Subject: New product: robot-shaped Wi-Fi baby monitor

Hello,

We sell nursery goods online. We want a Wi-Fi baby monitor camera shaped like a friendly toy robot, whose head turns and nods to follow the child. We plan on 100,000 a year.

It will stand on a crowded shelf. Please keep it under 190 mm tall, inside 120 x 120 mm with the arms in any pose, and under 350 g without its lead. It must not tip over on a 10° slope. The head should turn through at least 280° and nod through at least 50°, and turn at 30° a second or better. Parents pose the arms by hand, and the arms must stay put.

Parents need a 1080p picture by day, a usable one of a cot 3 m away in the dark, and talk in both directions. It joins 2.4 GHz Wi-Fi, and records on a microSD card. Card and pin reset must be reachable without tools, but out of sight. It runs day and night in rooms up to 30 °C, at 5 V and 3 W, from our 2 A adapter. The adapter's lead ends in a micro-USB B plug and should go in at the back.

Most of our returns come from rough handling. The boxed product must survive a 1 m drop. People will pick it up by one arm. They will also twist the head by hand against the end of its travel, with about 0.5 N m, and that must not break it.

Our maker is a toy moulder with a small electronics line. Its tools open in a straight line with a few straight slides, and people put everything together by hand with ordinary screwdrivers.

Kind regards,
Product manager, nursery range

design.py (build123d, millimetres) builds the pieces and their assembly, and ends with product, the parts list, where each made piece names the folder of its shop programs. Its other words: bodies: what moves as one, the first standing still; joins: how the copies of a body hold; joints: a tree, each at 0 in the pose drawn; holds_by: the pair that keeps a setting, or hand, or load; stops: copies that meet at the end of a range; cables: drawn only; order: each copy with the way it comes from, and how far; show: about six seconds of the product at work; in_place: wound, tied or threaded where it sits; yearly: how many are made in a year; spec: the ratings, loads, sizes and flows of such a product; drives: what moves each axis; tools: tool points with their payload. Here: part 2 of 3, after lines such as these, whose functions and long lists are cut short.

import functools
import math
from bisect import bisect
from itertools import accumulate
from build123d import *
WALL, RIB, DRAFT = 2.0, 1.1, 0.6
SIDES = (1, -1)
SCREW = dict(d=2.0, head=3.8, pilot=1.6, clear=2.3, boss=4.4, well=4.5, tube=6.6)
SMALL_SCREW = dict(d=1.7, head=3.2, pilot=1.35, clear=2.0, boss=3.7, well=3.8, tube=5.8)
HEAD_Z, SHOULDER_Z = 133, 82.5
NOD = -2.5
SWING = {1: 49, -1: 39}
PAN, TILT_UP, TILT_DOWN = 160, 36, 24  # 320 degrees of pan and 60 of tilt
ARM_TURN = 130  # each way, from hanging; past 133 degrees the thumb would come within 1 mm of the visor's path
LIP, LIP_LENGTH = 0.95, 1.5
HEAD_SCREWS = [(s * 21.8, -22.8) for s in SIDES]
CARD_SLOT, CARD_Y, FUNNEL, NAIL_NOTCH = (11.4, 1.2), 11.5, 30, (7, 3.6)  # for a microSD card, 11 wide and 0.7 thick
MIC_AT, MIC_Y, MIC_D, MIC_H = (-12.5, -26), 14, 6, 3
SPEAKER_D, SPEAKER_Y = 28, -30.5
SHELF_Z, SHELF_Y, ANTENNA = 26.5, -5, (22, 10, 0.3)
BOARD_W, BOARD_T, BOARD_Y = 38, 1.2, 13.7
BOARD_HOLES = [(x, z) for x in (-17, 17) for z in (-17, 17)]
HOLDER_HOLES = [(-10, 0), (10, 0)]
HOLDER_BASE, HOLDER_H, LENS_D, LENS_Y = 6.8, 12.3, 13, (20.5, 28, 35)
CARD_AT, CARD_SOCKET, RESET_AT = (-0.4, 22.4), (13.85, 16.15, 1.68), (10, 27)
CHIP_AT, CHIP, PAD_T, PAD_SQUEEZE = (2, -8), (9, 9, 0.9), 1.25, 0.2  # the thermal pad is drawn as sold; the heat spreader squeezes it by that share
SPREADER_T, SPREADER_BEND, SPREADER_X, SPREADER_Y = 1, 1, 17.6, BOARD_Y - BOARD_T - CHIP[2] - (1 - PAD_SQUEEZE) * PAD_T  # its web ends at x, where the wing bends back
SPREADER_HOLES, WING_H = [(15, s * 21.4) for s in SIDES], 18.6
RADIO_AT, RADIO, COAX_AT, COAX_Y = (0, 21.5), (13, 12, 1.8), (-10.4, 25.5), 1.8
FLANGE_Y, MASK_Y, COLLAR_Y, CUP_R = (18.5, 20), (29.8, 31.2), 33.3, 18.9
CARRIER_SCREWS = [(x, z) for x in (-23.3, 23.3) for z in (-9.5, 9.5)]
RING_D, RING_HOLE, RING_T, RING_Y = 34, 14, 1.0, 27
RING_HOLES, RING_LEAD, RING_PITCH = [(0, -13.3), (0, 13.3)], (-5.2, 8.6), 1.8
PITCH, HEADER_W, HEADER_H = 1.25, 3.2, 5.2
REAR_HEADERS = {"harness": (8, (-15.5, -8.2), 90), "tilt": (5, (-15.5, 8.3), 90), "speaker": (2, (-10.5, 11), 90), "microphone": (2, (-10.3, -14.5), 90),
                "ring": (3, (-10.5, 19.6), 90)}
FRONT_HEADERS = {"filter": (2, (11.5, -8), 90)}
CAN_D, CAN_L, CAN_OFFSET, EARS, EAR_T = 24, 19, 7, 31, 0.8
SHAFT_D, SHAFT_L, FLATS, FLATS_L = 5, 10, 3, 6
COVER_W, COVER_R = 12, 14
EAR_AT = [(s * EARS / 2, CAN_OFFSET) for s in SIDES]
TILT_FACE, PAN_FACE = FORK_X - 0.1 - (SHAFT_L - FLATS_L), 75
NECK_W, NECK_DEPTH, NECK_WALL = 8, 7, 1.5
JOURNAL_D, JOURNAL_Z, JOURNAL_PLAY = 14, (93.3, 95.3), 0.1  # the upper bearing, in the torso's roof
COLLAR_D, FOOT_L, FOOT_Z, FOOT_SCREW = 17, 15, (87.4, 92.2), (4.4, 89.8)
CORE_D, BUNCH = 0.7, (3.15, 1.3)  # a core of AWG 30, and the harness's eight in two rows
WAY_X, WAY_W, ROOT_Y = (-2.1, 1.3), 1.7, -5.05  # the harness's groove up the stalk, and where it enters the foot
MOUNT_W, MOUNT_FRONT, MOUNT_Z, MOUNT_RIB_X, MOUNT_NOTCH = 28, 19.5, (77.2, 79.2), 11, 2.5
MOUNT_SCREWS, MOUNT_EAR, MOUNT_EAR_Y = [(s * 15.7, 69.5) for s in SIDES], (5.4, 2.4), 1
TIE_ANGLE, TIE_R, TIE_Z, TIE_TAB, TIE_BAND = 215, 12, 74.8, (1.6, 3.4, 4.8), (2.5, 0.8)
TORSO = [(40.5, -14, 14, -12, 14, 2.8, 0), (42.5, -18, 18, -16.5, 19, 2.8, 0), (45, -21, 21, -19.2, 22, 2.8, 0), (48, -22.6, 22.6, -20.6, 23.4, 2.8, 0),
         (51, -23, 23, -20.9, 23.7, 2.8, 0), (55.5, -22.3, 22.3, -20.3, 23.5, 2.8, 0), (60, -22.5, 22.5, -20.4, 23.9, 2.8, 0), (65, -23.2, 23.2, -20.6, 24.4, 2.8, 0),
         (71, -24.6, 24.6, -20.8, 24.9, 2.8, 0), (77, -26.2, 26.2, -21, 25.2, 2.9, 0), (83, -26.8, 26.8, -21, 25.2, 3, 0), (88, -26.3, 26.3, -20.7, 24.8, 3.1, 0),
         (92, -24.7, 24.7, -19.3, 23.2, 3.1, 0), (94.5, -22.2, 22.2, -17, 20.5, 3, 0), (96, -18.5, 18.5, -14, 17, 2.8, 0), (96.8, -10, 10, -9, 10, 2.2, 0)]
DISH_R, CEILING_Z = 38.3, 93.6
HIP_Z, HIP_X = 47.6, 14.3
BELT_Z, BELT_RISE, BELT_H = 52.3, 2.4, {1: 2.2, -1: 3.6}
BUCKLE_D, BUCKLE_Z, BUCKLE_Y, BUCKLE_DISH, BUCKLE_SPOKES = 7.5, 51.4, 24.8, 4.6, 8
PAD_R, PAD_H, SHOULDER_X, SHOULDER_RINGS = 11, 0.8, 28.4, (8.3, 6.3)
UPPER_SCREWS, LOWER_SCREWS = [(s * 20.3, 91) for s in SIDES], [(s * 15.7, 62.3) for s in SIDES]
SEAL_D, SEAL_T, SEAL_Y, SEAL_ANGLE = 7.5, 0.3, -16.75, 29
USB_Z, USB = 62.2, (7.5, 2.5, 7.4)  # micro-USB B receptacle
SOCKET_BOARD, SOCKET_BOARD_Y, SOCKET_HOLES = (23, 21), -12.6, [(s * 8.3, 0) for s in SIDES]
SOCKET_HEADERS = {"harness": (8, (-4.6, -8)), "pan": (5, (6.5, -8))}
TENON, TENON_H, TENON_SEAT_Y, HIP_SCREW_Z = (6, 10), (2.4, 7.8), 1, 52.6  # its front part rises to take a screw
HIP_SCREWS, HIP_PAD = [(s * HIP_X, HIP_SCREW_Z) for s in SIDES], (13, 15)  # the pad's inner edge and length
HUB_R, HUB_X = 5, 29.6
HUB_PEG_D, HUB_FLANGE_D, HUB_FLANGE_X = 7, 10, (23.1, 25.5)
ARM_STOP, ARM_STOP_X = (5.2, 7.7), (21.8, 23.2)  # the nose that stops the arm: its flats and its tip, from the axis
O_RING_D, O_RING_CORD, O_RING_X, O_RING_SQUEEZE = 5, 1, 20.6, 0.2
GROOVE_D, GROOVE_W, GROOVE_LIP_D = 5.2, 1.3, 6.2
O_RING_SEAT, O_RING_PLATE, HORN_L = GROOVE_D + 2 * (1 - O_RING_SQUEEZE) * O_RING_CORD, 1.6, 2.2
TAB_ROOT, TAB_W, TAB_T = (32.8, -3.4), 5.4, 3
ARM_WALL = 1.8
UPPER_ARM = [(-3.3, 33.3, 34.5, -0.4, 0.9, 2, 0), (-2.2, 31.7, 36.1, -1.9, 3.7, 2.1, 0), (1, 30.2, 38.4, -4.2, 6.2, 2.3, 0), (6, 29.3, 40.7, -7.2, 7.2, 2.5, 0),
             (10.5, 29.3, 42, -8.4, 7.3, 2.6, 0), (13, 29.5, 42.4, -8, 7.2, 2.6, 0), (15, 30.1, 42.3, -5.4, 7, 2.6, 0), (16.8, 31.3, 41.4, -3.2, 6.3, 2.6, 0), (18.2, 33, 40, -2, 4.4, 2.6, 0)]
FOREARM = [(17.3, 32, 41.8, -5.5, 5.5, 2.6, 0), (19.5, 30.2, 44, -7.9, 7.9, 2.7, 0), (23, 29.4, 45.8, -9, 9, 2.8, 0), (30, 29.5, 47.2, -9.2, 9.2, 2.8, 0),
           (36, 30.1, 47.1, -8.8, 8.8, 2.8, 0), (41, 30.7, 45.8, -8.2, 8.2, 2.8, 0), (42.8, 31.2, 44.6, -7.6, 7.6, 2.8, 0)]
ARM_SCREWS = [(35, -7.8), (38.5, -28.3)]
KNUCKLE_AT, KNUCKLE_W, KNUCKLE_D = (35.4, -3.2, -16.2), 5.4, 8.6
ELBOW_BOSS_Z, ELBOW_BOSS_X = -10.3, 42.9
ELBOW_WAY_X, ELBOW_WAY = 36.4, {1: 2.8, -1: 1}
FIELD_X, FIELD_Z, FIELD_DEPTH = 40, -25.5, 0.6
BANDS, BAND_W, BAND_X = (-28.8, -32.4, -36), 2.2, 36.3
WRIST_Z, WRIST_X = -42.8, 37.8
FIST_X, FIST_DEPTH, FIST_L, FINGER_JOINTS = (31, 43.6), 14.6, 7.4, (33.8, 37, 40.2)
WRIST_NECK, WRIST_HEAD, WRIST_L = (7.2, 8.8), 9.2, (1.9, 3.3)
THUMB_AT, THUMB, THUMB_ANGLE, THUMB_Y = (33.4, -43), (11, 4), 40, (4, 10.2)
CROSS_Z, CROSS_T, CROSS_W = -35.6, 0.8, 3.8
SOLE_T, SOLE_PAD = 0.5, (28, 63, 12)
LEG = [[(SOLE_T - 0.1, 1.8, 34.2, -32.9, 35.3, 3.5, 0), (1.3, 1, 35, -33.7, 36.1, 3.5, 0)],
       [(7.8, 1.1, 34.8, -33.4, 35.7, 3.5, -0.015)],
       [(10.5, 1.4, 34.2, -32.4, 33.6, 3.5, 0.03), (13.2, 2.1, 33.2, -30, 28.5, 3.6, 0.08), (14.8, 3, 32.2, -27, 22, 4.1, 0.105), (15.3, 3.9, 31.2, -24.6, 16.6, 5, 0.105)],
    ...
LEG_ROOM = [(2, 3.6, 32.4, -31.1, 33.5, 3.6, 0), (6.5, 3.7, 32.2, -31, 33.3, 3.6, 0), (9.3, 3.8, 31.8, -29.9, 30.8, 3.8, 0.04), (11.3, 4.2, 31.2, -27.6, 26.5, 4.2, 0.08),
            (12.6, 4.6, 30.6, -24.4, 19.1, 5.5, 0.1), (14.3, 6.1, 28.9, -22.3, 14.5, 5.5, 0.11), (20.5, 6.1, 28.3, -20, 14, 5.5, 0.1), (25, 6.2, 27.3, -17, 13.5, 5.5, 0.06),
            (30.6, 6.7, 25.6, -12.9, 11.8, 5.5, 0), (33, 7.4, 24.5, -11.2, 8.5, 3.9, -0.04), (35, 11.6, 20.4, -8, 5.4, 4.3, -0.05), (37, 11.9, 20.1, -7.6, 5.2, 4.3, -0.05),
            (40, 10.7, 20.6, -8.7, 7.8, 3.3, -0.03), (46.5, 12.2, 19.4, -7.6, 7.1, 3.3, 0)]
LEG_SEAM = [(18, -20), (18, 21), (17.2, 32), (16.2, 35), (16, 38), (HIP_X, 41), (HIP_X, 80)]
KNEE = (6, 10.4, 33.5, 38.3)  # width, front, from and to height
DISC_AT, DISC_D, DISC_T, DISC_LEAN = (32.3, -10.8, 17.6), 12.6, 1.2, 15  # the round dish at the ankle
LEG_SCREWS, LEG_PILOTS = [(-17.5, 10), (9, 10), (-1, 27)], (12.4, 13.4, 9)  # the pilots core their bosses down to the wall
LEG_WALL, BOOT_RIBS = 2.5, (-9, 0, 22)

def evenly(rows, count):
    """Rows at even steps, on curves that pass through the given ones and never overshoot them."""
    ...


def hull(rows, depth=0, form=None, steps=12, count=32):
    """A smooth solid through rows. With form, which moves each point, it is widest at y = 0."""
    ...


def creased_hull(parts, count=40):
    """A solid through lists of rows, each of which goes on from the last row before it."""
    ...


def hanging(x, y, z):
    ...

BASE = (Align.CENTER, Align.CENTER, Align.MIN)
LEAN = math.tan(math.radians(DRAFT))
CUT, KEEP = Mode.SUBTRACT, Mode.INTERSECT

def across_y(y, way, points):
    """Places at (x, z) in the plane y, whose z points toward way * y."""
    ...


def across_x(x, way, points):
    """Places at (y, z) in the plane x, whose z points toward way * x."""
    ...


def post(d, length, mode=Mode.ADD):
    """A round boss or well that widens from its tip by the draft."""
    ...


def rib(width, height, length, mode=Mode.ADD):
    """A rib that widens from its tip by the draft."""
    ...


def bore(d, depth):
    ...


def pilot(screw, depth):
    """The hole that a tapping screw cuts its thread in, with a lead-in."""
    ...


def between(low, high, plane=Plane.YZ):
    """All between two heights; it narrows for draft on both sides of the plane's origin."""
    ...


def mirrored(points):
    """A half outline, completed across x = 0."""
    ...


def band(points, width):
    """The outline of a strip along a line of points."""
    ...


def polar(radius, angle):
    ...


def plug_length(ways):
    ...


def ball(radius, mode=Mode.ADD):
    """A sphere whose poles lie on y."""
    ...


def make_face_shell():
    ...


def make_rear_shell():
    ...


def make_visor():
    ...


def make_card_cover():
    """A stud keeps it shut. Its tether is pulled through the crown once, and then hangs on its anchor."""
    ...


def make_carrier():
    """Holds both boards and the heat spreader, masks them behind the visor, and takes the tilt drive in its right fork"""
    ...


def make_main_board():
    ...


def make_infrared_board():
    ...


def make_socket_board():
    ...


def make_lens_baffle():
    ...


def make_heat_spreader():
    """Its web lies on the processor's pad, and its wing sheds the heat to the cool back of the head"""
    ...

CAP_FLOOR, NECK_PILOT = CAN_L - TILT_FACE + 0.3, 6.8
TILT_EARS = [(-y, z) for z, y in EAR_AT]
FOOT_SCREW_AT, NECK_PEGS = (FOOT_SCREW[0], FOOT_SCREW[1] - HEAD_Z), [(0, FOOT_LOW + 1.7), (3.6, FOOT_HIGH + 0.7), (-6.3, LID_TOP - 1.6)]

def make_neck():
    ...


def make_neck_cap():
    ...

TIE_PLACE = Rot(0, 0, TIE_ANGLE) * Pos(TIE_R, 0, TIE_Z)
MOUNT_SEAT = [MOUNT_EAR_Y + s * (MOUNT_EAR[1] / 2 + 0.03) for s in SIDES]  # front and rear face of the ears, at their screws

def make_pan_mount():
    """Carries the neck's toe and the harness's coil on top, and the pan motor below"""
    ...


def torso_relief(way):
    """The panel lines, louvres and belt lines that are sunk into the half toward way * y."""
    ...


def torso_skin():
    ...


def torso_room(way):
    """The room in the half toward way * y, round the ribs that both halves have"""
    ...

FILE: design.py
def torso_openings():
    """The seats of neck, shoulders and hips, which lie half in each half."""
    with BuildPart() as openings:
        with Locations((0, 0, CEILING_Z - 1)):
            Cylinder(JOURNAL_D / 2 + JOURNAL_PLAY, 5, align=BASE)
        with across_x(-30, 1, [(0, SHOULDER_Z)]):
            Cylinder(HUB_PEG_D / 2 + 0.12, 30 - HUB_FLANGE_X[0], align=BASE)
        mirror(about=Plane.YZ)
        with across_x(-O_RING_X - 2, 1, [(0, SHOULDER_Z)]):
            Cylinder(O_RING_SEAT / 2, 2 * O_RING_X + 4, align=BASE)
        for way, end in ((1, TENON[1] / 2), (-1, TENON[1] / 2 + 0.2)):
            with across_y(way * end, -way, [(s * HIP_X, HIP_Z + 1) for s in SIDES]):
                rib(TENON[0] + 0.1, 3.6, end)
    return openings.part


def torso_lip(play):
    """The lip along each flank, which locates the chest on the back"""
    rows = [row for row in evenly(TORSO, 40) if BELT_Z + 4 < row[0] < SHOULDER_Z - 9]
    with BuildPart() as lip:
        with BuildSketch(Plane.XZ.offset(0.5)):
            line = [(row[2] - WALL + LIP / 2 - play, row[0] + 3 * play * ((row is rows[-1]) - (row is rows[0]))) for row in (*rows[:-1:3], rows[-1])]
            Polygon(*band(line, LIP + 4 * play), align=None)
            mirror(about=Plane.YZ)
        extrude(amount=0.5 + LIP_LENGTH + 2 * play, dir=(0, 1, 0))
    return lip.part


def horns():
    """They lead each O-ring into its seat and grip it, so that the arms stay in the open chest"""
    seat = O_RING_SEAT / 2
    with BuildPart() as pair:
        with BuildSketch(Plane.YZ.offset(O_RING_X)):
            with Locations([Pos(0, SHOULDER_Z) * Rot(turn, 0, 0) for turn in (0, 180)]):
                Polygon((0, seat), (0, seat + 1.35), (-HORN_L, seat + 1.3), (-HORN_L, seat + 0.4), (-1, seat), align=None)
        extrude(amount=O_RING_PLATE / 2, both=True)
        mirror(about=Plane.YZ)
    return pair.part


def make_chest():
    with BuildPart() as room:
        add(torso_room(1))
        with across_y(-0.5, 1, UPPER_SCREWS + LOWER_SCREWS):
            post(SCREW["boss"], 24, CUT)
        with across_y(2, 1, [(math.copysign(abs(x) + 4.5, x), z) for x, z in LOWER_SCREWS]):
            rib(6, RIB, 18, CUT)
        for screws, tip in ((MOUNT_SCREWS, MOUNT_SEAT[0]), (HIP_SCREWS, TENON[1] / 2)):
            with across_y(tip, 1, screws):
                post(SCREW["boss"], 22, CUT)
        with across_y(MOUNT_SEAT[0] + 1, 1, [(x, (z + LOWER_SCREWS[0][1]) / 2) for x, z in MOUNT_SCREWS]):
            rib(RIB, 4, 20, CUT)
        with across_y(TENON[1] / 2, 1, [(x, z - 2.4) for x, z in HIP_SCREWS]):
            rib(2.4, 2.4, 18, CUT)
        mouth, end = MOUNT_FRONT - 6.3, MOUNT_FRONT - MOUNT_NOTCH + 0.3
        with across_y(mouth, 1, [(s * MOUNT_RIB_X, sum(MOUNT_Z) / 2) for s in SIDES]):  # the pan mount slides into these ribs
            rib(RIB, 9, 12, CUT)
        with BuildSketch(Plane.YZ):
            under, top = MOUNT_Z[0] - 0.05, MOUNT_Z[1] + 0.05
            Polygon((mouth, under - 0.8), (mouth + 1.4, under), (end, under), (end, top), (mouth + 1.4, top), (mouth, top + 0.8), align=None)
        extrude(amount=MOUNT_RIB_X + 1, both=True)
    with BuildPart() as chest:
        add(torso_skin())
        split(bisect_by=Plane.XZ, keep=Keep.BOTTOM)
        add(torso_relief(1), mode=CUT)
        with across_y(BUCKLE_Y, -1, [(0, BUCKLE_Z)]):
            Cone(BUCKLE_D / 2 - 0.3, BUCKLE_D / 2 + 0.3, 2.4, align=BASE)
            Cone(BUCKLE_DISH / 2, BUCKLE_DISH / 2 - 0.4, 0.6, align=BASE, mode=CUT)
            Cone(0.6, 0.9, 0.7, align=BASE)
        with across_y(BUCKLE_Y - 0.25, -1, [(0, BUCKLE_Z)]), PolarLocations(0, BUCKLE_SPOKES // 2, angular_range=180):
            Box(BUCKLE_DISH, 0.45, 0.5, align=BASE)
        add(room.part, mode=CUT)
        add([torso_openings(), torso_lip(0.08)], mode=CUT)
        add(horns())
        with across_y(MOUNT_SEAT[0], 1, MOUNT_SCREWS):
            pilot(SCREW, 15)
        with across_y(TENON[1] / 2, 1, HIP_SCREWS):
            pilot(SCREW, 11)
        with across_y(0, 1, UPPER_SCREWS):
            pilot(SCREW, 11)
        with across_y(0, 1, LOWER_SCREWS):
            pilot(SCREW, 15)
    return chest.part


SEAL_SEAT = Pos(LOWER_SCREWS[0][0], SEAL_Y, LOWER_SCREWS[0][1]) * Rot(0, 0, SEAL_ANGLE) * Rot(90, 0, 0)
UPPER_SEAT, LOWER_SEAT = 5, 2  # how far the screws' heads lie behind the parting


def usb_outline(play):
    """The mouth of a micro-USB B receptacle."""
    w, h = USB[0] / 2 + play, USB[1] / 2 + play
    with BuildSketch() as mouth:
        Polygon(*mirrored([(w - 1.1, -h), (w, 1.1 - h), (w, h)]), align=None)
        fillet(mouth.vertices(), 0.5)
    return mouth.sketch


def back_wells():
    with BuildPart() as wells:
        for screws, seat in ((UPPER_SCREWS, UPPER_SEAT), (LOWER_SCREWS, LOWER_SEAT)):
            with across_y(-seat, -1, screws):
                post(SCREW["well"], 22)
        with Locations(SEAL_SEAT):
            Cone(SEAL_D / 2 + 0.1, SEAL_D / 2 + 1.5, 2, align=BASE)
    return wells.part


def make_back():
    bosses = [(x, USB_Z + z) for x, z in SOCKET_HOLES]
    with BuildPart() as room:
        add(torso_room(-1))
        with across_y(0.5, -1, UPPER_SCREWS + LOWER_SCREWS):
            post(SCREW["tube"], 22, CUT)
        with across_y(0.5, -1, [(math.copysign(abs(x) + 5.5, x), z) for x, z in LOWER_SCREWS]):
            rib(5, RIB, 16, CUT)
        with across_y(SOCKET_BOARD_Y, -1, bosses):
            post(SMALL_SCREW["boss"], 8, CUT)
    with BuildPart() as back:
        add(torso_skin())
        split(bisect_by=Plane.XZ, keep=Keep.TOP)
        add(torso_relief(-1), mode=CUT)
        add(room.part, mode=CUT)
        add(torso_lip(0))
        add([torso_openings(), back_wells()], mode=CUT)
        with across_y(-UPPER_SEAT, 1, UPPER_SCREWS + LOWER_SCREWS):
            post(SCREW["clear"], UPPER_SEAT, CUT)
        with across_y(SOCKET_BOARD_Y, -1, bosses):
            pilot(SMALL_SCREW, 5)
        extrude(Plane((0, -17, USB_Z), (1, 0, 0), (0, -1, 0)) * usb_outline(0.25), 5, dir=(0, -1, 0), mode=CUT)
    return back.part


def make_seal_label():
    with BuildPart() as label:
        Cylinder(SEAL_D / 2, SEAL_T, align=BASE)
    return label.part


# ---------------------------------------------------------------- Arms, hanging from the shoulders' axis

def make_shoulder_hub():
    x, z = ARM_SCREWS[0]
    with BuildPart() as hub:
        with BuildSketch(Plane.XZ):
            with BuildLine():
                near, far, face = O_RING_X - GROOVE_W / 2, O_RING_X + GROOVE_W / 2, SHOULDER_X + 0.2
                start, lip, peg = near - 1.1, GROOVE_LIP_D / 2, HUB_PEG_D / 2
                Polyline((HUB_X + HUB_R, 0), (HUB_X + 2.5, 0), (HUB_X + 2.5, 1.1), (start, 1.25), (start, lip - 0.5), (start + 0.5, lip), (near, lip), (near, GROOVE_D / 2),
                         (far, GROOVE_D / 2), (far, lip), (HUB_FLANGE_X[0], lip), (HUB_FLANGE_X[0], HUB_FLANGE_D / 2), (HUB_FLANGE_X[1] - 0.5, HUB_FLANGE_D / 2),
                         (HUB_FLANGE_X[1], HUB_FLANGE_D / 2 - 0.5), (HUB_FLANGE_X[1], peg), (face, peg), (face, HUB_R), (HUB_X, HUB_R))
                RadiusArc((HUB_X, HUB_R), (HUB_X + HUB_R, 0), HUB_R)
            make_face()
        revolve(axis=Axis.X)
        with BuildSketch(Plane.YZ.offset(ARM_STOP_X[0])):  # the nose, whose flats come to lie on the torso's shelves
            (flat, tip), turn = ARM_STOP, math.radians(ARM_TURN)
            Polygon(*mirrored([((flat + tip * math.cos(turn)) / math.sin(turn), -tip), polar(flat, 90 - ARM_TURN), (2.2, -2)]), align=None)
        extrude(amount=ARM_STOP_X[1] - ARM_STOP_X[0])
        with BuildSketch(Plane.XZ):  # the tab that the upper arm's screw clamps
            SlotArc(Edge.make_line(TAB_ROOT, (x, z)), TAB_W)
            with Locations((x, z)):
                Circle(SMALL_SCREW["clear"] / 2, mode=CUT)
        extrude(amount=TAB_T / 2, both=True)
        with across_x(HUB_X, 1, [(0, 0)]):
            Cone(1.13, 1.1, 2.5, align=BASE, mode=CUT)
    return hub.part


@functools.cache
def forearm_hull(depth=0):
    return hull(FOREARM, depth, hanging)


@functools.cache
def upper_arm_hull(depth=0):
    return hull(UPPER_ARM[1:] if depth else UPPER_ARM, depth, hanging, steps=16)


def thumb_outline(play=0.0):
    with BuildSketch(Plane.XZ) as outline:
        with Locations(THUMB_AT):
            RectangleRounded(THUMB[0] + 2 * play, THUMB[1] + 2 * play, 0.8 + play, rotation=THUMB_ANGLE)
    return outline.sketch


@functools.cache
def arm_skin():
    with BuildPart() as field:  # the sunk inner face of the forearm, with three bands left standing
        with BuildSketch(Plane.XZ):
            with Locations((FIELD_X, FIELD_Z)):
                RectangleRounded(16, 24, 3, align=(Align.MAX, Align.MAX))
            with Locations([(BAND_X - 7, z) for z in BANDS]):
                SlotOverall(14, BAND_W, mode=CUT)
        extrude(amount=12, both=True)
        add(hull([*FOREARM[:-1], (44, *FOREARM[-1][1:])], FIELD_DEPTH, hanging), mode=CUT)
    with BuildPart() as skin:
        add(forearm_hull())
        add(field.part, mode=CUT)
        add(between(WRIST_Z + 0.01, 0), mode=KEEP)
        add(upper_arm_hull())
        with BuildSketch(Plane.XY.offset(KNUCKLE_AT[2])):  # the ribbed knuckle; the elbow is moulded fast
            with Locations(KNUCKLE_AT[:2]):
                Rectangle(KNUCKLE_W, KNUCKLE_D / 2, align=(Align.CENTER, Align.MAX))
                with Locations([(s * KNUCKLE_W / 6, -KNUCKLE_D / 2) for s in SIDES]):
                    RegularPolygon(0.35, 4, mode=CUT)
        revolve(axis=Axis(KNUCKLE_AT, (1, 0, 0)))
        with BuildSketch(Plane.XZ):
            with Locations((ELBOW_BOSS_X, ELBOW_BOSS_Z)):
                Polygon((0.1, 0), (0, 1.7), (-0.4, 2), (-0.5, 3), (-2.6, 4.2), (-2.6, 0), align=None)
        revolve(axis=Axis((0, 0, ELBOW_BOSS_Z), (1, 0, 0)))
        add(cross_relief())
    return skin.part


def arm_seats():
    """The seats of hub and fist, which lie half in each half"""
    x, z = ARM_SCREWS[0]
    with BuildPart() as seats:
        with Locations((HUB_X, 0, 0)):
            ball(HUB_R + 0.1)
        with BuildSketch(Plane.XZ):
            SlotArc(Edge.make_line(TAB_ROOT, (x, z)), TAB_W + 0.2)
            with Locations((x, z)):
                Circle(SMALL_SCREW["tube"] / 2 + 0.1)
        extrude(amount=TAB_T / 2, both=True)
        for way in SIDES:
            with across_y(way * (WRIST_NECK[1] / 2 + 0.05), -way, [(WRIST_X, WRIST_Z + 0.5)]):
                rib(WRIST_NECK[0] + 0.1, 4, WRIST_NECK[1] / 2 + 0.05)
    return seats.part


def arm_room(way, boss):
    with BuildPart() as room:
        add(forearm_hull(ARM_WALL))
        add(between(WRIST_Z + ARM_WALL + 0.05, -FOREARM[0][0] - ARM_WALL - 0.15), mode=KEEP)
        add(upper_arm_hull(ARM_WALL))
        with across_y(way * ELBOW_WAY[way], -way, [(ELBOW_WAY_X, -FOREARM[0][0])]):
            rib(4.2, 6, ELBOW_WAY[way] + 0.5)
        with across_y(-0.5 * way, way, ARM_SCREWS):
            post(boss, 10, CUT)
    return room.part


@functools.cache
def make_right_arm_front():
    with BuildPart() as half:
        add(arm_skin())
        split(bisect_by=Plane.XZ, keep=Keep.BOTTOM)
        add(arm_room(1, SMALL_SCREW["boss"]), mode=CUT)
        add(arm_seats(), mode=CUT)
        extrude(thumb_outline(0.1), THUMB_Y[1], dir=(0, 1, 0), mode=CUT)
        with across_y(TAB_T / 2, 1, ARM_SCREWS[:1]):
            pilot(SMALL_SCREW, 4.4)
        with across_y(0, 1, ARM_SCREWS[1:]):
            pilot(SMALL_SCREW, 6.8)
    return half.part


ARM_SEAT = 3  # how far the screws' heads lie behind the parting


def arm_wells():
    with BuildPart() as wells:
        with across_y(-ARM_SEAT, -1, ARM_SCREWS):
            post(SMALL_SCREW["well"], 9)
    return wells.part


@functools.cache
def make_right_arm_rear():
    with BuildPart() as half:
        add(arm_skin())
        split(bisect_by=Plane.XZ, keep=Keep.TOP)
        add(arm_room(-1, SMALL_SCREW["tube"]), mode=CUT)
        add([arm_seats(), arm_wells()], mode=CUT)
        with across_y(0, -1, ARM_SCREWS):
            bore(SMALL_SCREW["clear"], ARM_SEAT)
    return half.part


def under_thumb():
    with BuildPart() as room:
        with Locations((FIST_X[0] + 0.5, THUMB_Y[0], THUMB_AT[1])):
            Box(10, 10, 20, align=(Align.MAX, Align.MAX, Align.CENTER))
        with Locations((FIST_X[0], THUMB_Y[0], WRIST_Z + WRIST_L[1])):
            Box(20, 10, 10, align=(Align.CENTER, Align.MAX, Align.MIN))
    return room.part


def thumb():
    with BuildPart() as thumb_:
        extrude(thumb_outline(), THUMB_Y[1], dir=(0, 1, 0), taper=DRAFT)
        chamfer(thumb_.faces().sort_by(Axis.Y)[-1].edges(), 0.5)
        add(under_thumb(), mode=CUT)
    return thumb_.part


def fist_hollow(play=0.0):
    with BuildPart() as hollow:
        with Locations((WRIST_X, 0, WRIST_Z - FIST_L + 2.4 - play)):
            rib(4.2 + play, 5.6 + play, 30)
    return hollow.part


@functools.cache
def make_right_fist():
    top, end = WRIST_Z - 0.1, WRIST_Z - FIST_L
    with BuildPart() as fist:
        with BuildSketch(Plane.XZ) as side:
            Polygon((FIST_X[0], top), (FIST_X[0] + 0.4, end), (FIST_X[1] - 1.4, end), (FIST_X[1], top - 2.4), (FIST_X[1], top), align=None)
            fillet(side.vertices().group_by(Axis.Y)[0], 2.6)
        extrude(amount=FIST_DEPTH / 2, both=True, taper=1)
        chamfer([e for e in fist.edges() if abs(e.center().Y) > FIST_DEPTH / 2 - 0.01 and e.center().Z < top - 1], 0.8)
        with BuildSketch(Plane.XZ, mode=Mode.PRIVATE) as outside:  # the grooves between the fingers
            with Locations((WRIST_X, end + 3.4)):
                Rectangle(20, 6, align=(Align.CENTER, Align.MAX))
            add(offset(side.sketch_local, -0.5, mode=Mode.PRIVATE), mode=CUT)
        for k in (-1, 0, 1):
            extrude(Pos(0, k * FIST_DEPTH / 4.2, 0) * outside.sketch, 0.35, both=True, mode=CUT)
        with Locations([(x, 0, end) for x in FINGER_JOINTS]):
            Box(0.7, FIST_DEPTH, 0.8, mode=CUT)
        with BuildSketch(Plane.XZ):  # the wrist, whose head the forearm closes over
            with Locations((WRIST_X, WRIST_Z)):
                neck, head = WRIST_NECK[0] / 2, WRIST_HEAD / 2
                Polygon(*mirrored([(neck, -0.5), (neck, WRIST_L[0]), (head, WRIST_L[0]), (head, WRIST_L[1])]), align=None)
        extrude(amount=WRIST_NECK[1] / 2, both=True, taper=DRAFT)
        add(thumb())
        add(fist_hollow(), mode=CUT)
    return fist.part


def cross_relief():
    """The cross on the forearm. It is moulded with the arm's halves, so no small part can come off"""
    half = CROSS_W / 2
    with BuildPart() as cross:
        with BuildSketch(Plane.YZ.offset(40)):
            with Locations((0, CROSS_Z)):
                Polygon(*mirrored([(0, -half), (7, 0.1 - half), (7.5, 0.6 - half), (7.5, half - 0.6), (7, half - 0.1), (0, half)]), align=None)
                with Locations((0, 0.4)):
                    RectangleRounded(CROSS_W, 14, 0.5)
                Circle(4.2)
        extrude(amount=10)
        add(forearm_hull(-CROSS_T), mode=KEEP)
        with BuildSketch(Plane.XZ):
            with Locations((FOREARM[4][2] + CROSS_T, CROSS_Z)):
                Polygon((0.9, 0), (0.8, 1), (0.4, 1.7), (0.4, 2.7), (-0.9, 3.3), (-0.9, 0), align=None)
        revolve(axis=Axis((0, 0, CROSS_Z), (1, 0, 0)))
    return cross.part


# ---------------------------------------------------------------- Legs

DISC_SEAT = Pos(DISC_AT) * Rot(0, 90 - DISC_LEAN, 0) * Pos(0, 0, 0.3 - DISC_T)


def seam_x(z):
    (x0, z0), (x1, z1) = next(pair for pair in zip(LEG_SEAM, LEG_SEAM[1:]) if pair[1][1] > z)
    return x0 + (x1 - x0) * (z - z0) / (z1 - z0)


def beside_seam(way):
    """All that lies on one side of a leg's seam."""
    with BuildPart() as side:
        with BuildSketch(Plane.XZ):
            Polygon(*[*LEG_SEAM, (18 + way * 50, LEG_SEAM[-1][1]), (18 + way * 50, LEG_SEAM[0][1])][::-way], align=None)
        extrude(amount=70, both=True)
    return side.part


def tenon():
    """It passes through the hip's floor, and a screw draws it against a boss of the chest"""
    with BuildPart() as tenon_:
        with BuildSketch(Plane.XY.offset(HIP_Z - 0.6)) as plan:
            with Locations((HIP_X, 0)):
                Rectangle(*TENON)
            chamfer(plan.vertices(), 0.5)
        extrude(amount=TENON_H[1] + 0.6)
        with Locations((HIP_X, TENON_SEAT_Y, HIP_Z + TENON_H[0])):
            Box(*TENON, TENON_H[1], align=(Align.CENTER, Align.MAX, Align.MIN), mode=CUT)
        with across_y(TENON_SEAT_Y, 1, HIP_SCREWS[:1]):
            bore(SCREW["clear"], TENON[1])
    return tenon_.part


@functools.cache
def leg_skin():
    width, front, low, high = KNEE
    with BuildPart() as skin:
        add(creased_hull(LEG))
        add(between(SOLE_T, 60, Plane.XZ.shift_origin((seam_x(0), 0, 0))), mode=KEEP)
        with BuildSketch(Plane.XY.offset(low)):
            with Locations((seam_x(36), front)):
                Polygon(*mirrored([(width / 2, -3.6), (width / 2, -0.8), (width / 6 + 0.2, -0.7), (width / 6, -0.2)]), align=None)
        extrude(amount=high - low, dir=(0, 0, 1))
        with Locations(DISC_SEAT * Pos(0, 0, DISC_T - 0.3)):
            Cone(DISC_D / 2 + 2.2, DISC_D / 2 + 1, 3, align=(Align.CENTER, Align.CENTER, Align.MAX))
        with Locations(DISC_SEAT):
            Cone(DISC_D / 2 - 0.1, DISC_D / 2 + 0.45, 1.8, align=BASE, mode=CUT)
        with BuildSketch(Plane.YZ.offset(HIP_PAD[0])):  # the pad that the hip stands on follows its draft
            with Locations((0, HIP_Z)):
                Polygon(*mirrored([(HIP_PAD[1] / 2, -0.6), (HIP_PAD[1] / 2, LEAN * HIP_PAD[1] / 2), (0, 0)]), align=None)
        extrude(amount=HIP_X + TENON[0] / 2 - HIP_PAD[0], dir=(1, 0, 0))
        add(tenon())
    return skin.part


def leg_room(way, boss):
    """The room in one half, round its screw bosses and the ribs on its sole"""
    floor = SOLE_T + LEG_WALL
    with BuildPart() as room:
        add(hull(LEG_ROOM, steps=24))
        add(between(floor, 60, Plane.XZ.shift_origin((seam_x(0), 0, 0))), mode=KEEP)
        add(between(0, HIP_Z - LEG_WALL, Plane.XZ.shift_origin((HIP_X, 0, 0))), mode=KEEP)
        for at in LEG_SCREWS:
            with across_x(seam_x(at[1]) - way, way, [at]):
                post(boss, 18, CUT)
        with across_x(seam_x(0) + way * 0.5, way, [(y, floor + 2) for y in BOOT_RIBS]):
            rib(1.5, 6, 16, CUT)
    return room.part


def leg_half(way, boss):
    with BuildPart() as half:
        add(leg_skin())
        add(beside_seam(way), mode=KEEP)
        add(leg_room(way, boss), mode=CUT)
    return half.part


@functools.cache
def make_right_leg_outer():
    with BuildPart() as half:
        add(leg_half(1, SCREW["boss"]))
        for at, depth in zip(LEG_SCREWS, LEG_PILOTS):
            with across_x(seam_x(at[1]) - 0.1, 1, [at]):
                pilot(SCREW, depth)
    return half.part


def leg_wells():
    with BuildPart() as wells:
        for at in LEG_SCREWS:
            with across_x(seam_x(at[1]) - WALL, -1, [at]):
                post(SCREW["well"], 17)
    return wells.part


@functools.cache
def make_right_leg_inner():
    with BuildPart() as half:
        add(leg_half(-1, SCREW["tube"]))
        add(leg_wells(), mode=CUT)
        for at in LEG_SCREWS:
            with across_x(seam_x(at[1]) + 0.5, -1, [at]):
                bore(SCREW["clear"], WALL + 1)
    return half.part


def make_sole_pad():
    with BuildPart() as pad:
        with BuildSketch():
            RectangleRounded(*SOLE_PAD)
        extrude(amount=SOLE_T)
    return pad.part


def left(right):
    with BuildPart() as piece:
        add(mirror(right, Plane.YZ, mode=Mode.PRIVATE))
    return piece.part


def make_left_arm_front():
    return left(make_right_arm_front())


def make_left_arm_rear():
    return left(make_right_arm_rear())


def make_left_fist():
    return left(make_right_fist())


def make_left_leg_outer():
    return left(make_right_leg_outer())


def make_left_leg_inner():
    return left(make_right_leg_inner())


# ---------------------------------------------------------------- Bought parts

def make_stepper_case():
    """24BYJ48: the face lies on z = 0, the can below it."""
    with BuildPart() as case:
        with Locations((0, CAN_OFFSET, -CAN_L)):
            Cylinder(CAN_D / 2, CAN_L, align=BASE)
        with BuildSketch():
            with Locations((0, CAN_OFFSET)):
                SlotCenterToCenter(EARS, 5.4)
            with Locations(EAR_AT):
                Circle(1.2, mode=CUT)
        extrude(amount=-EAR_T)
        with Locations((0, CAN_OFFSET + COVER_R, -0.5)):
            Box(COVER_W, 5, 14.5, align=(Align.CENTER, Align.MAX, Align.MAX))
        Cylinder(4, 1.5, align=BASE)
        with Locations((0, 0, -3)):
            bore(SHAFT_D + 0.06, 4.5)
    return case.part


def make_stepper_shaft():
    with BuildPart() as shaft:
        with Locations((0, 0, -3)):
            Cylinder(SHAFT_D / 2, SHAFT_L + 3, align=BASE)
        chamfer(shaft.edges().sort_by(Axis.Z)[-1], 0.4)
        with Locations([(0, s * (FLATS / 2 + 1), SHAFT_L - FLATS_L) for s in SIDES]):
            Box(SHAFT_D, 2, FLATS_L, align=BASE, mode=CUT)
    return shaft.part


def make_lens_holder():
    """M12 x 0.5 mount; the solenoid of the infrared-cut filter lies at its side."""
    with BuildPart() as holder:
        with BuildSketch():
            RectangleRounded(17, 17, 1)
            SlotCenterToCenter(2 * HOLDER_HOLES[1][0], 4.4)
            with Locations((0, 10)):
                Rectangle(12, 7)
        extrude(amount=HOLDER_BASE)
        Cylinder(7, HOLDER_H, align=BASE)
        Box(14, 14, 3, align=BASE, mode=CUT)
        with Locations((0, 0, HOLDER_BASE - 1.5)):
            bore(12, HOLDER_H)
        with Locations(HOLDER_HOLES):
            bore(SMALL_SCREW["pilot"], 5.5)
    return holder.part


def make_lens():
    start, head, end = (y - LENS_Y[0] for y in LENS_Y)
    with BuildPart() as lens:
        Cylinder(6, head, align=BASE)
        with Locations((0, 0, head)):
            Cylinder(LENS_D / 2, end - head, align=BASE)
        with Locations((0, 0, end - 1)):
            Cone(3, 5.2, 1, align=BASE, mode=CUT)
    return lens.part


def make_block(size):
    with BuildPart() as block:
        Box(*size, align=BASE)
    return block.part


def make_card_socket():
    """Hirose DM3AT, push-push: a press on the card latches it, the next lifts it by 4 mm."""
    with BuildPart() as socket:
        with Locations((0, 0.25)):
            Box(*CARD_SOCKET, align=BASE)
        with across_y(CARD_SOCKET[1] / 2 + 0.25, -1, [(-CARD_AT[0], BOARD_BACK - CARD_Y)]):  # microSD: 11 wide, 0.7 thick; the mouth is flared
            Box(11.2, 0.9, 13.6, align=BASE, mode=CUT)
        with BuildSketch(Plane.XZ.offset(-CARD_SOCKET[1] / 2 - 0.25)):
            with Locations((-CARD_AT[0], BOARD_BACK - CARD_Y)):
                Rectangle(CARD_SLOT[0] + 0.1, CARD_SLOT[1])
        extrude(amount=0.6, taper=15, mode=CUT)
    return socket.part


def make_coax_plug():
    """A U.FL receptacle with its plug on it; the lead leaves toward -x."""
    with BuildPart() as plug:
        Box(2.6, 2.6, 0.4, align=BASE)
        Cylinder(1.1, 2.4, align=BASE)
        with Locations((0, 0, COAX_Y)):
            Box(3.6, 1.4, 1.2, align=(Align.MAX, Align.CENTER, Align.CENTER))
    return plug.part


def make_cable_tie():
    """Drawn tight round the tab, toward -x, and the harness."""
    width, thick = TIE_BAND
    with BuildPart() as tie:
        with BuildSketch():
            with Locations(((BUNCH[1] - TIE_TAB[0]) / 2, 0)):
                RectangleRounded(TIE_TAB[0] + BUNCH[1] + 2 * thick, TIE_TAB[1] + 2 * thick, thick)
                Rectangle(TIE_TAB[0] + BUNCH[1], TIE_TAB[1], mode=CUT)
        extrude(amount=width / 2, both=True)
        with Locations((BUNCH[1] + thick / 2, 0)):
            Box(3.4, 4, width + 1.4, align=(Align.MIN, Align.CENTER, Align.CENTER))
    return tie.part


def make_usb_socket():
    with BuildPart() as socket:
        extrude(usb_outline(0), USB[2], dir=(0, 0, 1))
        extrude(Pos(0, 0, USB[2] - 3.6) * usb_outline(-0.3), 3.6, dir=(0, 0, 1), mode=CUT)
        with Locations((0, 0.35, 0)):
            Box(5, 0.6, USB[2] - 0.8, align=BASE)
    return socket.part


def make_plug(ways):
    """A PicoBlade header with its keyed plug in it."""
    length = plug_length(ways)
    with BuildPart() as plug:
        Box(length, HEADER_W, HEADER_H, align=BASE)
        with Locations((0, HEADER_W / 2, HEADER_H)):
            Box(length - 1.6, 1, 2, mode=CUT)
    return plug.part


def make_speaker():
    with BuildPart() as speaker:
        with BuildSketch(Plane.XZ):
            r = SPEAKER_D / 2
            Polygon((0, 0.8), (r - 1.5, 0.4), (r - 1.5, 0), (r, 0), (r, 2), (r - 3, 2.8), (6.5, 2.8), (6.5, 5), (0, 5), align=None)
        revolve(axis=Axis.Z)
    return speaker.part


def make_microphone():
    with BuildPart() as microphone:
        Cylinder(MIC_D / 2 + 0.15, MIC_H, align=BASE)
        with Locations((0, 0, MIC_H - 0.5)):
            bore(2, 0.5)
    return microphone.part


def make_o_ring():
    with BuildPart() as ring:
        Torus((O_RING_D + O_RING_CORD) / 2, O_RING_CORD / 2)
    return ring.part

def make_screw(screw, length):
    d, head = screw["d"], screw["head"]
    with BuildPart() as part:
        with BuildSketch(Plane.XZ):
            Polygon((0, -length), (0.1 * d, -length), (d / 2, 0.8 * d - length), (d / 2, 0), (head / 2, 0), (head / 2, 0.48 * d), (head / 3, 0.83 * d), (0, 0.83 * d), align=None)
        revolve(axis=Axis.Z)
        with Locations((0, 0, 0.83 * d)), PolarLocations(0, 2, angular_range=180):
            Box(d, 0.25 * d, 0.8 * d, mode=CUT)
    return part.part


# ---------------------------------------------------------------- Places

def on_y(x, y, z, way, turn=0):
    """The place at x, y, z whose z points toward way * y."""
    return Plane((x, y, z), (1, 0, 0), (0, way, 0)).location * Rot(0, 0, turn)


def on_x(x, y, z, way):
    return Plane((x, y, z), (0, 1, 0), (way, 0, 0)).location


NECK = Pos(0, 0, HEAD_Z)
HEAD = NECK * Rot(NOD, 0, 0)
ARM = {s: Pos(0, 0, SHOULDER_Z) * Rot(SWING[s], 0, 0) for s in SIDES}
SIDE = {1: Rot(0, 0, 0), -1: Rot(0, 0, 180)}
PAN_MOTOR, TILT_MOTOR = Pos(0, 0, PAN_FACE), Plane((TILT_FACE, 0, 0), (0, 0, 1), (1, 0, 0)).location
BOARD_BACK, SOCKET_FRONT = BOARD_Y - BOARD_T, SOCKET_BOARD_Y + BOARD_T
SENSOR = (6, 5, 0.8)


def rear_part(at, turn=0, lift=0.0):
    return HEAD * on_y(at[0], BOARD_BACK - lift, at[1], -1, turn)


def front_part(at, turn=0):
    return HEAD * on_y(at[0], BOARD_Y, at[1], 1, turn)


def socket_header(name):
    x, z = SOCKET_HEADERS[name][1]
    return on_y(x, SOCKET_FRONT, USB_Z + z, 1)


if __name__ == "__main__":
    case, shaft, hub, o_ring = make_stepper_case(), make_stepper_shaft(), make_shoulder_hub(), make_o_ring()
    sole = make_sole_pad()
    plug_2, plug_5, plug_8 = map(make_plug, (2, 5, 8))
    screw_6, screw_8, screw_10 = (make_screw(SCREW, length) for length in (6, 8, 10))
    small_5, small_8 = (make_screw(SMALL_SCREW, length) for length in (5, 8))
    assembly = Compound(children=[
        make_chest(),  # Chest-1
        make_back(),  # Back-1
        SEAL_SEAT * make_seal_label(),  # Seal label-1
        make_pan_mount(),  # Pan mount-1
        TIE_PLACE * make_cable_tie(),  # Cable tie-1
        PAN_MOTOR * case,  # Stepper case-1
        PAN_MOTOR * shaft,  # Stepper shaft-1
        on_y(0, SOCKET_FRONT, USB_Z, -1) * make_socket_board(),  # Socket board-1
        on_y(0, SOCKET_BOARD_Y, USB_Z, -1) * make_usb_socket(),  # USB socket-1
        socket_header("harness") * plug_8,  # Plug 8 way-2
        socket_header("pan") * plug_5,  # Plug 5 way-2
        make_right_leg_outer(),  # Right leg outer-1
        make_right_leg_inner(),  # Right leg inner-1
        make_left_leg_outer(),  # Left leg outer-1
        make_left_leg_inner(),  # Left leg inner-1
        *[Pos(s * seam_x(0), 1.3, 0) * sole for s in SIDES],  # Sole pad
        *[ARM[s] * SIDE[s] * hub for s in SIDES],  # Shoulder hub
        *[ARM[s] * on_x(s * O_RING_X, 0, 0, s) * o_ring for s in SIDES],  # O-ring
        ARM[1] * make_right_arm_front(),  # Right arm front-1
        ARM[1] * make_right_arm_rear(),  # Right arm rear-1
        ARM[1] * make_right_fist(),  # Right fist-1
        ARM[-1] * make_left_arm_front(),  # Left arm front-1
        ARM[-1] * make_left_arm_rear(),  # Left arm rear-1
        ARM[-1] * make_left_fist(),  # Left fist-1
        NECK * make_neck(),  # Neck-1
        NECK * make_neck_cap(),  # Neck cap-1
        NECK * TILT_MOTOR * case,  # Stepper case-2
        HEAD * TILT_MOTOR * Rot(0, 0, 90) * shaft,  # Stepper shaft-2
        HEAD * make_face_shell(),  # Face shell-1
        HEAD * make_rear_shell(),  # Rear shell-1
        HEAD * make_visor(),  # Visor-1
        HEAD * make_card_cover(),  # Card cover-1
        HEAD * make_carrier(),  # Carrier-1
        HEAD * on_y(0, BOARD_Y, 0, -1) * make_main_board(),  # Main board-1
        HEAD * on_y(0, RING_Y, 0, 1, 180) * make_infrared_board(),  # Infrared board-1
        rear_part(CHIP_AT) * make_block(CHIP),  # Processor-1
        rear_part(CHIP_AT, lift=CHIP[2]) * make_block((*CHIP[:2], PAD_T)),  # Thermal pad-1
        HEAD * on_y(0, SPREADER_Y, 0, -1) * make_heat_spreader(),  # Heat spreader-1
        rear_part(CARD_AT) * make_card_socket(),  # Card socket-1
        rear_part(COAX_AT) * make_coax_plug(),  # Antenna plug-1
        front_part((0, 0)) * make_block(SENSOR),  # Image sensor-1
        front_part(RADIO_AT) * make_block(RADIO),  # Radio module-1
        front_part((0, 0)) * make_lens_holder(),  # Lens holder-1
        HEAD * on_y(0, LENS_Y[0], 0, 1) * make_lens(),  # Lens-1
        HEAD * on_y(0, COLLAR_Y, 0, 1) * make_lens_baffle(),  # Lens baffle-1
        rear_part(*REAR_HEADERS["harness"][1:]) * plug_8,  # Plug 8 way-1
        rear_part(*REAR_HEADERS["tilt"][1:]) * plug_5,  # Plug 5 way-1
        rear_part(*REAR_HEADERS["ring"][1:]) * make_plug(3),  # Plug 3 way-1
        *[rear_part(*REAR_HEADERS[name][1:]) * plug_2 for name in ("speaker", "microphone")],  # Plug 2 way
        front_part(*FRONT_HEADERS["filter"][1:]) * plug_2,  # Plug 2 way-3
        HEAD * on_y(0, SPEAKER_Y, 0, 1) * make_speaker(),  # Speaker-1
        HEAD * on_y(MIC_AT[0], MIC_Y - MIC_H, MIC_AT[1], 1) * make_microphone(),  # Microphone-1
        HEAD * Pos(0, SHELF_Y, SHELF_Z) * Rot(DRAFT, 0, 0) * Pos(0, -ANTENNA[1] / 2 - 0.5, -ANTENNA[2]) * make_block(ANTENNA),  # Antenna-1
        *[PAN_MOTOR * Pos(x, y, -EAR_T) * Rot(180, 0, 0) * screw_6 for x, y in EAR_AT],  # Screw 2x6
        *[NECK * on_x(TILT_FACE, y, z, 1) * screw_6 for y, z in TILT_EARS],  # Screw 2x6
        *[HEAD * on_y(x, FLANGE_Y[0], z, -1) * screw_6 for x, z in CARRIER_SCREWS],  # Screw 2x6
        NECK * on_x(-NECK_W / 2, *FOOT_SCREW_AT, -1) * screw_6,  # Screw 2x6-9
        *[HEAD * on_y(x, -WALL, z, -1) * screw_8 for x, z in HEAD_SCREWS],  # Screw 2x8
        *[on_y(x, -LOWER_SEAT, z, -1) * screw_8 for x, z in LOWER_SCREWS],  # Screw 2x8
        *[on_x(s * (seam_x(z) - WALL), y, z, -s) * screw_8 for s in SIDES for y, z in LEG_SCREWS],  # Screw 2x8
        *[on_y(x, MOUNT_SEAT[1], z, -1) * screw_8 for x, z in MOUNT_SCREWS],  # Screw 2x8
        *[on_y(x, -UPPER_SEAT, z, -1) * screw_10 for x, z in UPPER_SCREWS],  # Screw 2x10
        *[NECK * on_x(-CAP_FLOOR - NECK_WALL, y, z, -1) * screw_10 for y, z in TILT_EARS],  # Screw 2x10
        *[on_y(x, TENON_SEAT_Y, z, -1) * screw_10 for x, z in HIP_SCREWS],  # Screw 2x10
        *[on_y(x, SOCKET_FRONT, USB_Z + z, 1) * small_5 for x, z in SOCKET_HOLES],  # Screw 1.7x5
        *[rear_part(at) * small_5 for at in HOLDER_HOLES + BOARD_HOLES],  # Screw 1.7x5
        *[HEAD * on_y(x, RING_Y, z, -1) * small_5 for x, z in RING_HOLES],  # Screw 1.7x5
        *[HEAD * on_y(x, SPREADER_Y - SPREADER_T, z, -1) * small_5 for x, z in SPREADER_HOLES],  # Screw 1.7x5
        *[ARM[s] * on_y(s * x, -ARM_SEAT, z, -1) * small_8 for s in SIDES for x, z in ARM_SCREWS],  # Screw 1.7x8
    ])


# ---------------------------------------------------------------- The product

def copies(name, first, last):
    return [f"{name}-{k}" for k in range(first, last + 1)]


def way_in(place, way):
    """A direction of that place, in the product's frame."""
    return [round(v, 5) for v in (place * Pos(Vector(way).normalized())).position - place.position]


def put(names, way=None, travel=30, place=NECK):
    step = {"put": names if isinstance(names, list) else [names]}
    return {**step, "from": way_in(place, way), "travel": travel} if way else step


def cable(d, finish, *points):
    """points: body, then a point and the cable's direction there, both in that body's own frame."""
    places = {"frame": Pos(), "neck": NECK, "head": HEAD}
    return {"d": d, "finish": finish, "through": [[body, [round(v, 2) for v in (places[body] * Pos(at)).position], way_in(places[body], way)] for body, at, way in points]}


def lead(colours, *points):
    """Single cores side by side. Each of the points ends in the step from one core to the next; at less than a core's width they lie in two rows."""
    def core(k, body, at, way, step):
        rise = math.sqrt(max(CORE_D**2 - Vector(step).length ** 2, 0)) / 2
        return body, Vector(at) + Vector(step) * (k - (len(colours) - 1) / 2) + Vector(way).cross(Vector(step)).normalized() * rise * (-1) ** k, way

    return [cable(CORE_D, f"{colour} rubber", *(core(k, *point) for point in points)) for k, colour in enumerate(colours)]


def bunched(body, at, way, across):
    """A point of a lead whose cores lie in two rows."""
    return body, at, way, Vector(across).normalized() * (CORE_D / 2)


def harness_coil():
    """From the tie, the harness winds inward round the neck's foot. Pan only opens and closes this coil."""
    start, (outer, inner), (low, high) = TIE_ANGLE - 18, COIL_R, COIL_Z
    points = []
    for k in range(COIL_STEPS + 1):
        share = k / COIL_STEPS
        radius, angle, turns = outer + (inner - outer) * share, start - COIL_ANGLE * share, k >= COIL_STEPS - 1
        way = Vector(polar(radius, angle - 90)) + Vector(polar((inner - outer) / math.radians(COIL_ANGLE), angle))
        points.append(bunched("neck" if turns else "frame", (*polar(radius, angle), low + (high - low) * share - HEAD_Z * turns), way, DOWN))
    return points


def plug_top(name):
    """Where the lead enters a plug on the main board."""
    rear = name in REAR_HEADERS
    x, z = (REAR_HEADERS if rear else FRONT_HEADERS)[name][1]
    return "head", (x, BOARD_BACK - HEADER_H if rear else BOARD_Y + HEADER_H, z), (0, 1 if rear else -1, 0)


def socket_plug_top(name, way):
    x, z = SOCKET_HEADERS[name][1]
    return "frame", (x, SOCKET_FRONT + HEADER_H, USB_Z + z), way, (PITCH, 0, 0)


def made(name, material, finish):
    return name, {"folder": name.lower().replace(" ", "_"), "material": material, "finish": finish}


def bought(name, what, grams, finish, **more):
    return name, {"bought": what, "grams": grams, "finish": finish, **more}


def arm_steps(side):
    name, k, place = "Right" if side > 0 else "Left", 1 + (side < 0), ARM[side]
    return {"group": f"{name.lower()} arm", "steps": [
        put(f"{name} arm rear-1"), put([f"Shoulder hub-{k}", f"{name} fist-1"], AHEAD, 20, place), put(f"{name} arm front-1", AHEAD, 20, place),
        put(copies("Screw 1.7x8", 2 * k - 1, 2 * k), BEHIND, 20, place), put(f"O-ring-{k}", (-side, 0, 0), 6)]}


def leg_steps(side):
    name, k = "Right" if side > 0 else "Left", 1 + (side < 0)
    return {"group": f"{name.lower()} leg", "steps": [
        put(f"{name} leg outer-1"), put(f"{name} leg inner-1", (-side, 0, 0), 20), put(copies("Screw 2x8", 3 * k + 2, 3 * k + 4), (-side, 0, 0), 25),
        put(f"Sole pad-{k}", DOWN, 10)]}


AHEAD, BEHIND, UP, DOWN, RIGHT, LEFT = (0, 1, 0), (0, -1, 0), (0, 0, 1), (0, 0, -1), (1, 0, 0), (-1, 0, 0)
PINS, PAIR, MOTOR_CORES = (0, 0, PITCH), ["red", "black"], ["blue", "yellow", "pink", "orange", "red"]
COIL_R, COIL_Z, COIL_ANGLE, COIL_STEPS = (TIE_R + BUNCH[1] / 2, 5.8), (82.5, 83.4), 606, 10
TIED_AT, TIED_ACROSS, WAY_MIDDLE = polar(COIL_R[0], TIE_ANGLE), polar(1, TIE_ANGLE - 90), WAY_X[1] - BUNCH[0] / 2
WHITE, BLACK, IVORY = "#f2f2f0 plastic", "#101010 plastic", "#e8e0c8 plastic"
STEPPER = "24BYJ48 geared stepper motor 5 V 1 W, 64:1, 34 mN m"
REAR_PARTS = ["Processor-1", "Card socket-1", "Antenna plug-1", "Plug 8 way-1", "Plug 5 way-1", "Plug 3 way-1", "Plug 2 way-1", "Plug 2 way-2"]
FRONT_PARTS = ["Image sensor-1", "Radio module-1", "Plug 2 way-3"]
SOCKET_PLUGS = ["Plug 8 way-2", "Plug 5 way-2"]
WIRE_COVER = CAN_OFFSET + COVER_R - 1.5

product = {
    "name": "Robot-shaped Wi-Fi pan-tilt baby monitor",
    "yearly": 100000,
    "pieces": dict([
        *(made(name, "PC-ABS", WHITE) for name in ("Face shell", "Rear shell", "Chest", "Back")),
        *(made(name, "ABS", WHITE) for name in ("Pan mount", "Right arm front", "Right arm rear", "Left arm front", "Left arm rear",
                                                "Right leg outer", "Right leg inner", "Left leg outer", "Left leg inner")),
        *(made(name, "acetal (POM)", WHITE) for name in ("Neck", "Neck cap", "Shoulder hub")),  # these are slim, and run in the shells
        made("Carrier", "PC-ABS", BLACK),  # it bears the warm main board
        *(made(name, "ABS", BLACK) for name in ("Right fist", "Left fist")),
        made("Visor", "PC", "#050505 plastic"),
        made("Card cover", "TPE", WHITE),
        made("Seal label", "PET", "#dde3ea plastic"),
        made("Sole pad", "rubber", "dark grey rubber"),
        made("Lens baffle", "foam", "black foam"),
        made("Heat spreader", "aluminium 1050-H14", "black anodised aluminium"),
        *(made(name, "FR4", "#14502a plastic") for name in ("Main board", "Infrared board", "Socket board")),
        bought("Stepper case", STEPPER, 29, "zinc steel"),
        bought("Stepper shaft", STEPPER, 1.5, "brass"),
        bought("Lens holder", "M12 lens holder with infrared-cut filter and 5 V solenoid", 4, BLACK, material="PC",
               threads=[{"male": False, "d": 12, "pitch": 0.5, "from": [0, 0, HOLDER_H], "to": [0, 0, HOLDER_BASE - 1.5]}]),
        # Once focused, the lens is locked in its thread by a drop of varnish, which the joins leave out
        bought("Lens", "M12 board lens 3.6 mm F2.0", 4, BLACK, threads=[{"male": True, "d": 12, "pitch": 0.5, "from": [0, 0, LENS_Y[1] - LENS_Y[0]], "to": [0, 0, 0]}]),
        bought("Processor", "H.264 camera processor QFN-64, 0.7 W", 0.3, BLACK),
        bought("Thermal pad", f"soft self-adhesive silicone thermal pad {PAD_T} mm thick, 3 W/mK", 0.2, "#8db8e0 plastic", material="silicone"),
        bought("Image sensor", "CMOS image sensor 1920 x 1080", 0.1, "#40305a plastic"),
        bought("Radio module", "RTL8188FTV Wi-Fi module 2.4 GHz, 3.3 V", 0.6, "#1c3f8c plastic"),
        bought("Card socket", "push-push microSD socket Hirose DM3AT-SF-PEJM5", 0.5, "stainless steel"),
        bought("USB socket", "micro-USB B receptacle, upright, 7.4 mm high, 5 V 1.8 A", 0.4, "blackened steel"),
        # Each header is soldered, and its plug is crimped on the lead and comes off; the two are one piece here
        *(bought(f"Plug {n} way", f"Molex PicoBlade header and plug, {n} way, 1 A a contact", 0.04 * n, IVORY) for n in (2, 3, 5, 8)),
        bought("Antenna plug", "Hirose U.FL receptacle and plug, 50 ohm", 0.1, "brass"),
        bought("Cable tie", "nylon cable tie 2.5 mm", 0.1, IVORY, material="PA6"),
        bought("Speaker", "speaker 28 mm 8 ohm 1.5 W", 6, "zinc steel"),
        bought("Microphone", "electret microphone 4 mm in a rubber boot", 0.3, "black rubber", material="rubber"),
        bought("Antenna", "self-adhesive flexible antenna 2.4 GHz with coaxial lead", 0.4, BLACK),
        ("O-ring", {"bought": f"ORING {O_RING_D}x{O_RING_CORD}"}),
        *((f"Screw {size}", {"bought": f"TAPPING {size}", "finish": "blackened steel"}) for size in ("2x6", "2x8", "2x10", "1.7x5", "1.7x8")),
    ]),
    "bodies": {
        "frame": ["Chest-1"],
        "neck": ["Neck-1", "Neck cap-1", "Stepper shaft-1", "Stepper case-2", *copies("Screw 2x6", 3, 4), "Screw 2x6-9", *copies("Screw 2x10", 3, 4)],
        "head": ["Face shell-1", "Rear shell-1", "Visor-1", "Card cover-1", "Carrier-1", "Stepper shaft-2", "Main board-1", "Infrared board-1", *REAR_PARTS, *FRONT_PARTS,
                 "Thermal pad-1", "Heat spreader-1", "Lens holder-1", "Lens-1", "Lens baffle-1", "Speaker-1", "Microphone-1", "Antenna-1",
                 *copies("Screw 2x6", 5, 8), *copies("Screw 2x8", 1, 2), *copies("Screw 1.7x5", 3, 12)],
        "right arm": ["Right arm front-1", "Right arm rear-1", "Right fist-1", "Shoulder hub-1", "O-ring-1", *copies("Screw 1.7x8", 1, 2)],
        "left arm": ["Left arm front-1", "Left arm rear-1", "Left fist-1", "Shoulder hub-2", "O-ring-2", *copies("Screw 1.7x8", 3, 4)],
    },
    "joins": [
        ["Visor-1", "Face shell-1", "glue"], ["Rear shell-1", "Face shell-1", "snap"], ["Card cover-1", "Face shell-1", "press"],
        ["Speaker-1", "Rear shell-1", "glue"], ["Antenna-1", "Rear shell-1", "glue"], ["Microphone-1", "Face shell-1", "press"],
        ["Thermal pad-1", "Processor-1", "glue"], ["Lens baffle-1", "Carrier-1", "glue"],
        ["Stepper shaft-1", "Neck-1", "press"], ["Cable tie-1", "Pan mount-1", "tie"],
        *([part, "Main board-1", "solder"] for part in REAR_PARTS + FRONT_PARTS),
        *([part, "Socket board-1", "solder"] for part in ["USB socket-1", *SOCKET_PLUGS]),
        ["Seal label-1", "Back-1", "glue"],
        *(join for k, name in ((1, "Right"), (2, "Left")) for join in (
            [f"O-ring-{k}", f"Shoulder hub-{k}", "press"],
            [f"Sole pad-{k}", f"{name} leg outer-1", "glue"])),
    ],
    "joints": [
        {"name": "pan", "type": "hinge", "on": "frame", "moves": "neck", "at": [0, 0, FOOT_Z[0]], "axis": [0, 0, 1], "range": [-PAN, PAN]},
        {"name": "tilt", "type": "hinge", "on": "neck", "moves": "head", "at": [0, 0, HEAD_Z], "axis": [1, 0, 0], "range": [-TILT_DOWN - NOD, TILT_UP - NOD]},
        *({"name": f"{name} shoulder", "type": "hinge", "on": "frame", "moves": f"{name} arm", "at": [s * SHOULDER_X, 0, SHOULDER_Z], "axis": [1, 0, 0],
           "range": [-ARM_TURN - SWING[s], ARM_TURN - SWING[s]], "holds_by": [f"O-ring-{k}", "Chest-1"]} for s, k, name in ((1, 1, "right"), (-1, 2, "left"))),
    ],
    "stops": [{"joint": f"{name} shoulder", "at": way * ARM_TURN - SWING[s], "between": [f"Shoulder hub-{k}", met]}
              for s, k, name in ((1, 1, "right"), (-1, 2, "left")) for way, met in ((-1, "Back-1"), (1, "Chest-1"))],
    "drives": [
        # The firmware runs one motor at a time, at 0.7 of its voltage
        {"joint": "pan", "by": ["Stepper case-1", "Stepper shaft-1"], "rated": 0.021, "peak": 0.024, "speed": 40, "brake": False},
        {"joint": "tilt", "by": ["Stepper case-2", "Stepper shaft-2"], "rated": 0.021, "peak": 0.024, "speed": 25, "brake": False},
    ],
    "tools": [{"on": "Lens-1", "at": list((HEAD * Pos(0, LENS_Y[2], 0)).position), "payload_kg": 0}],
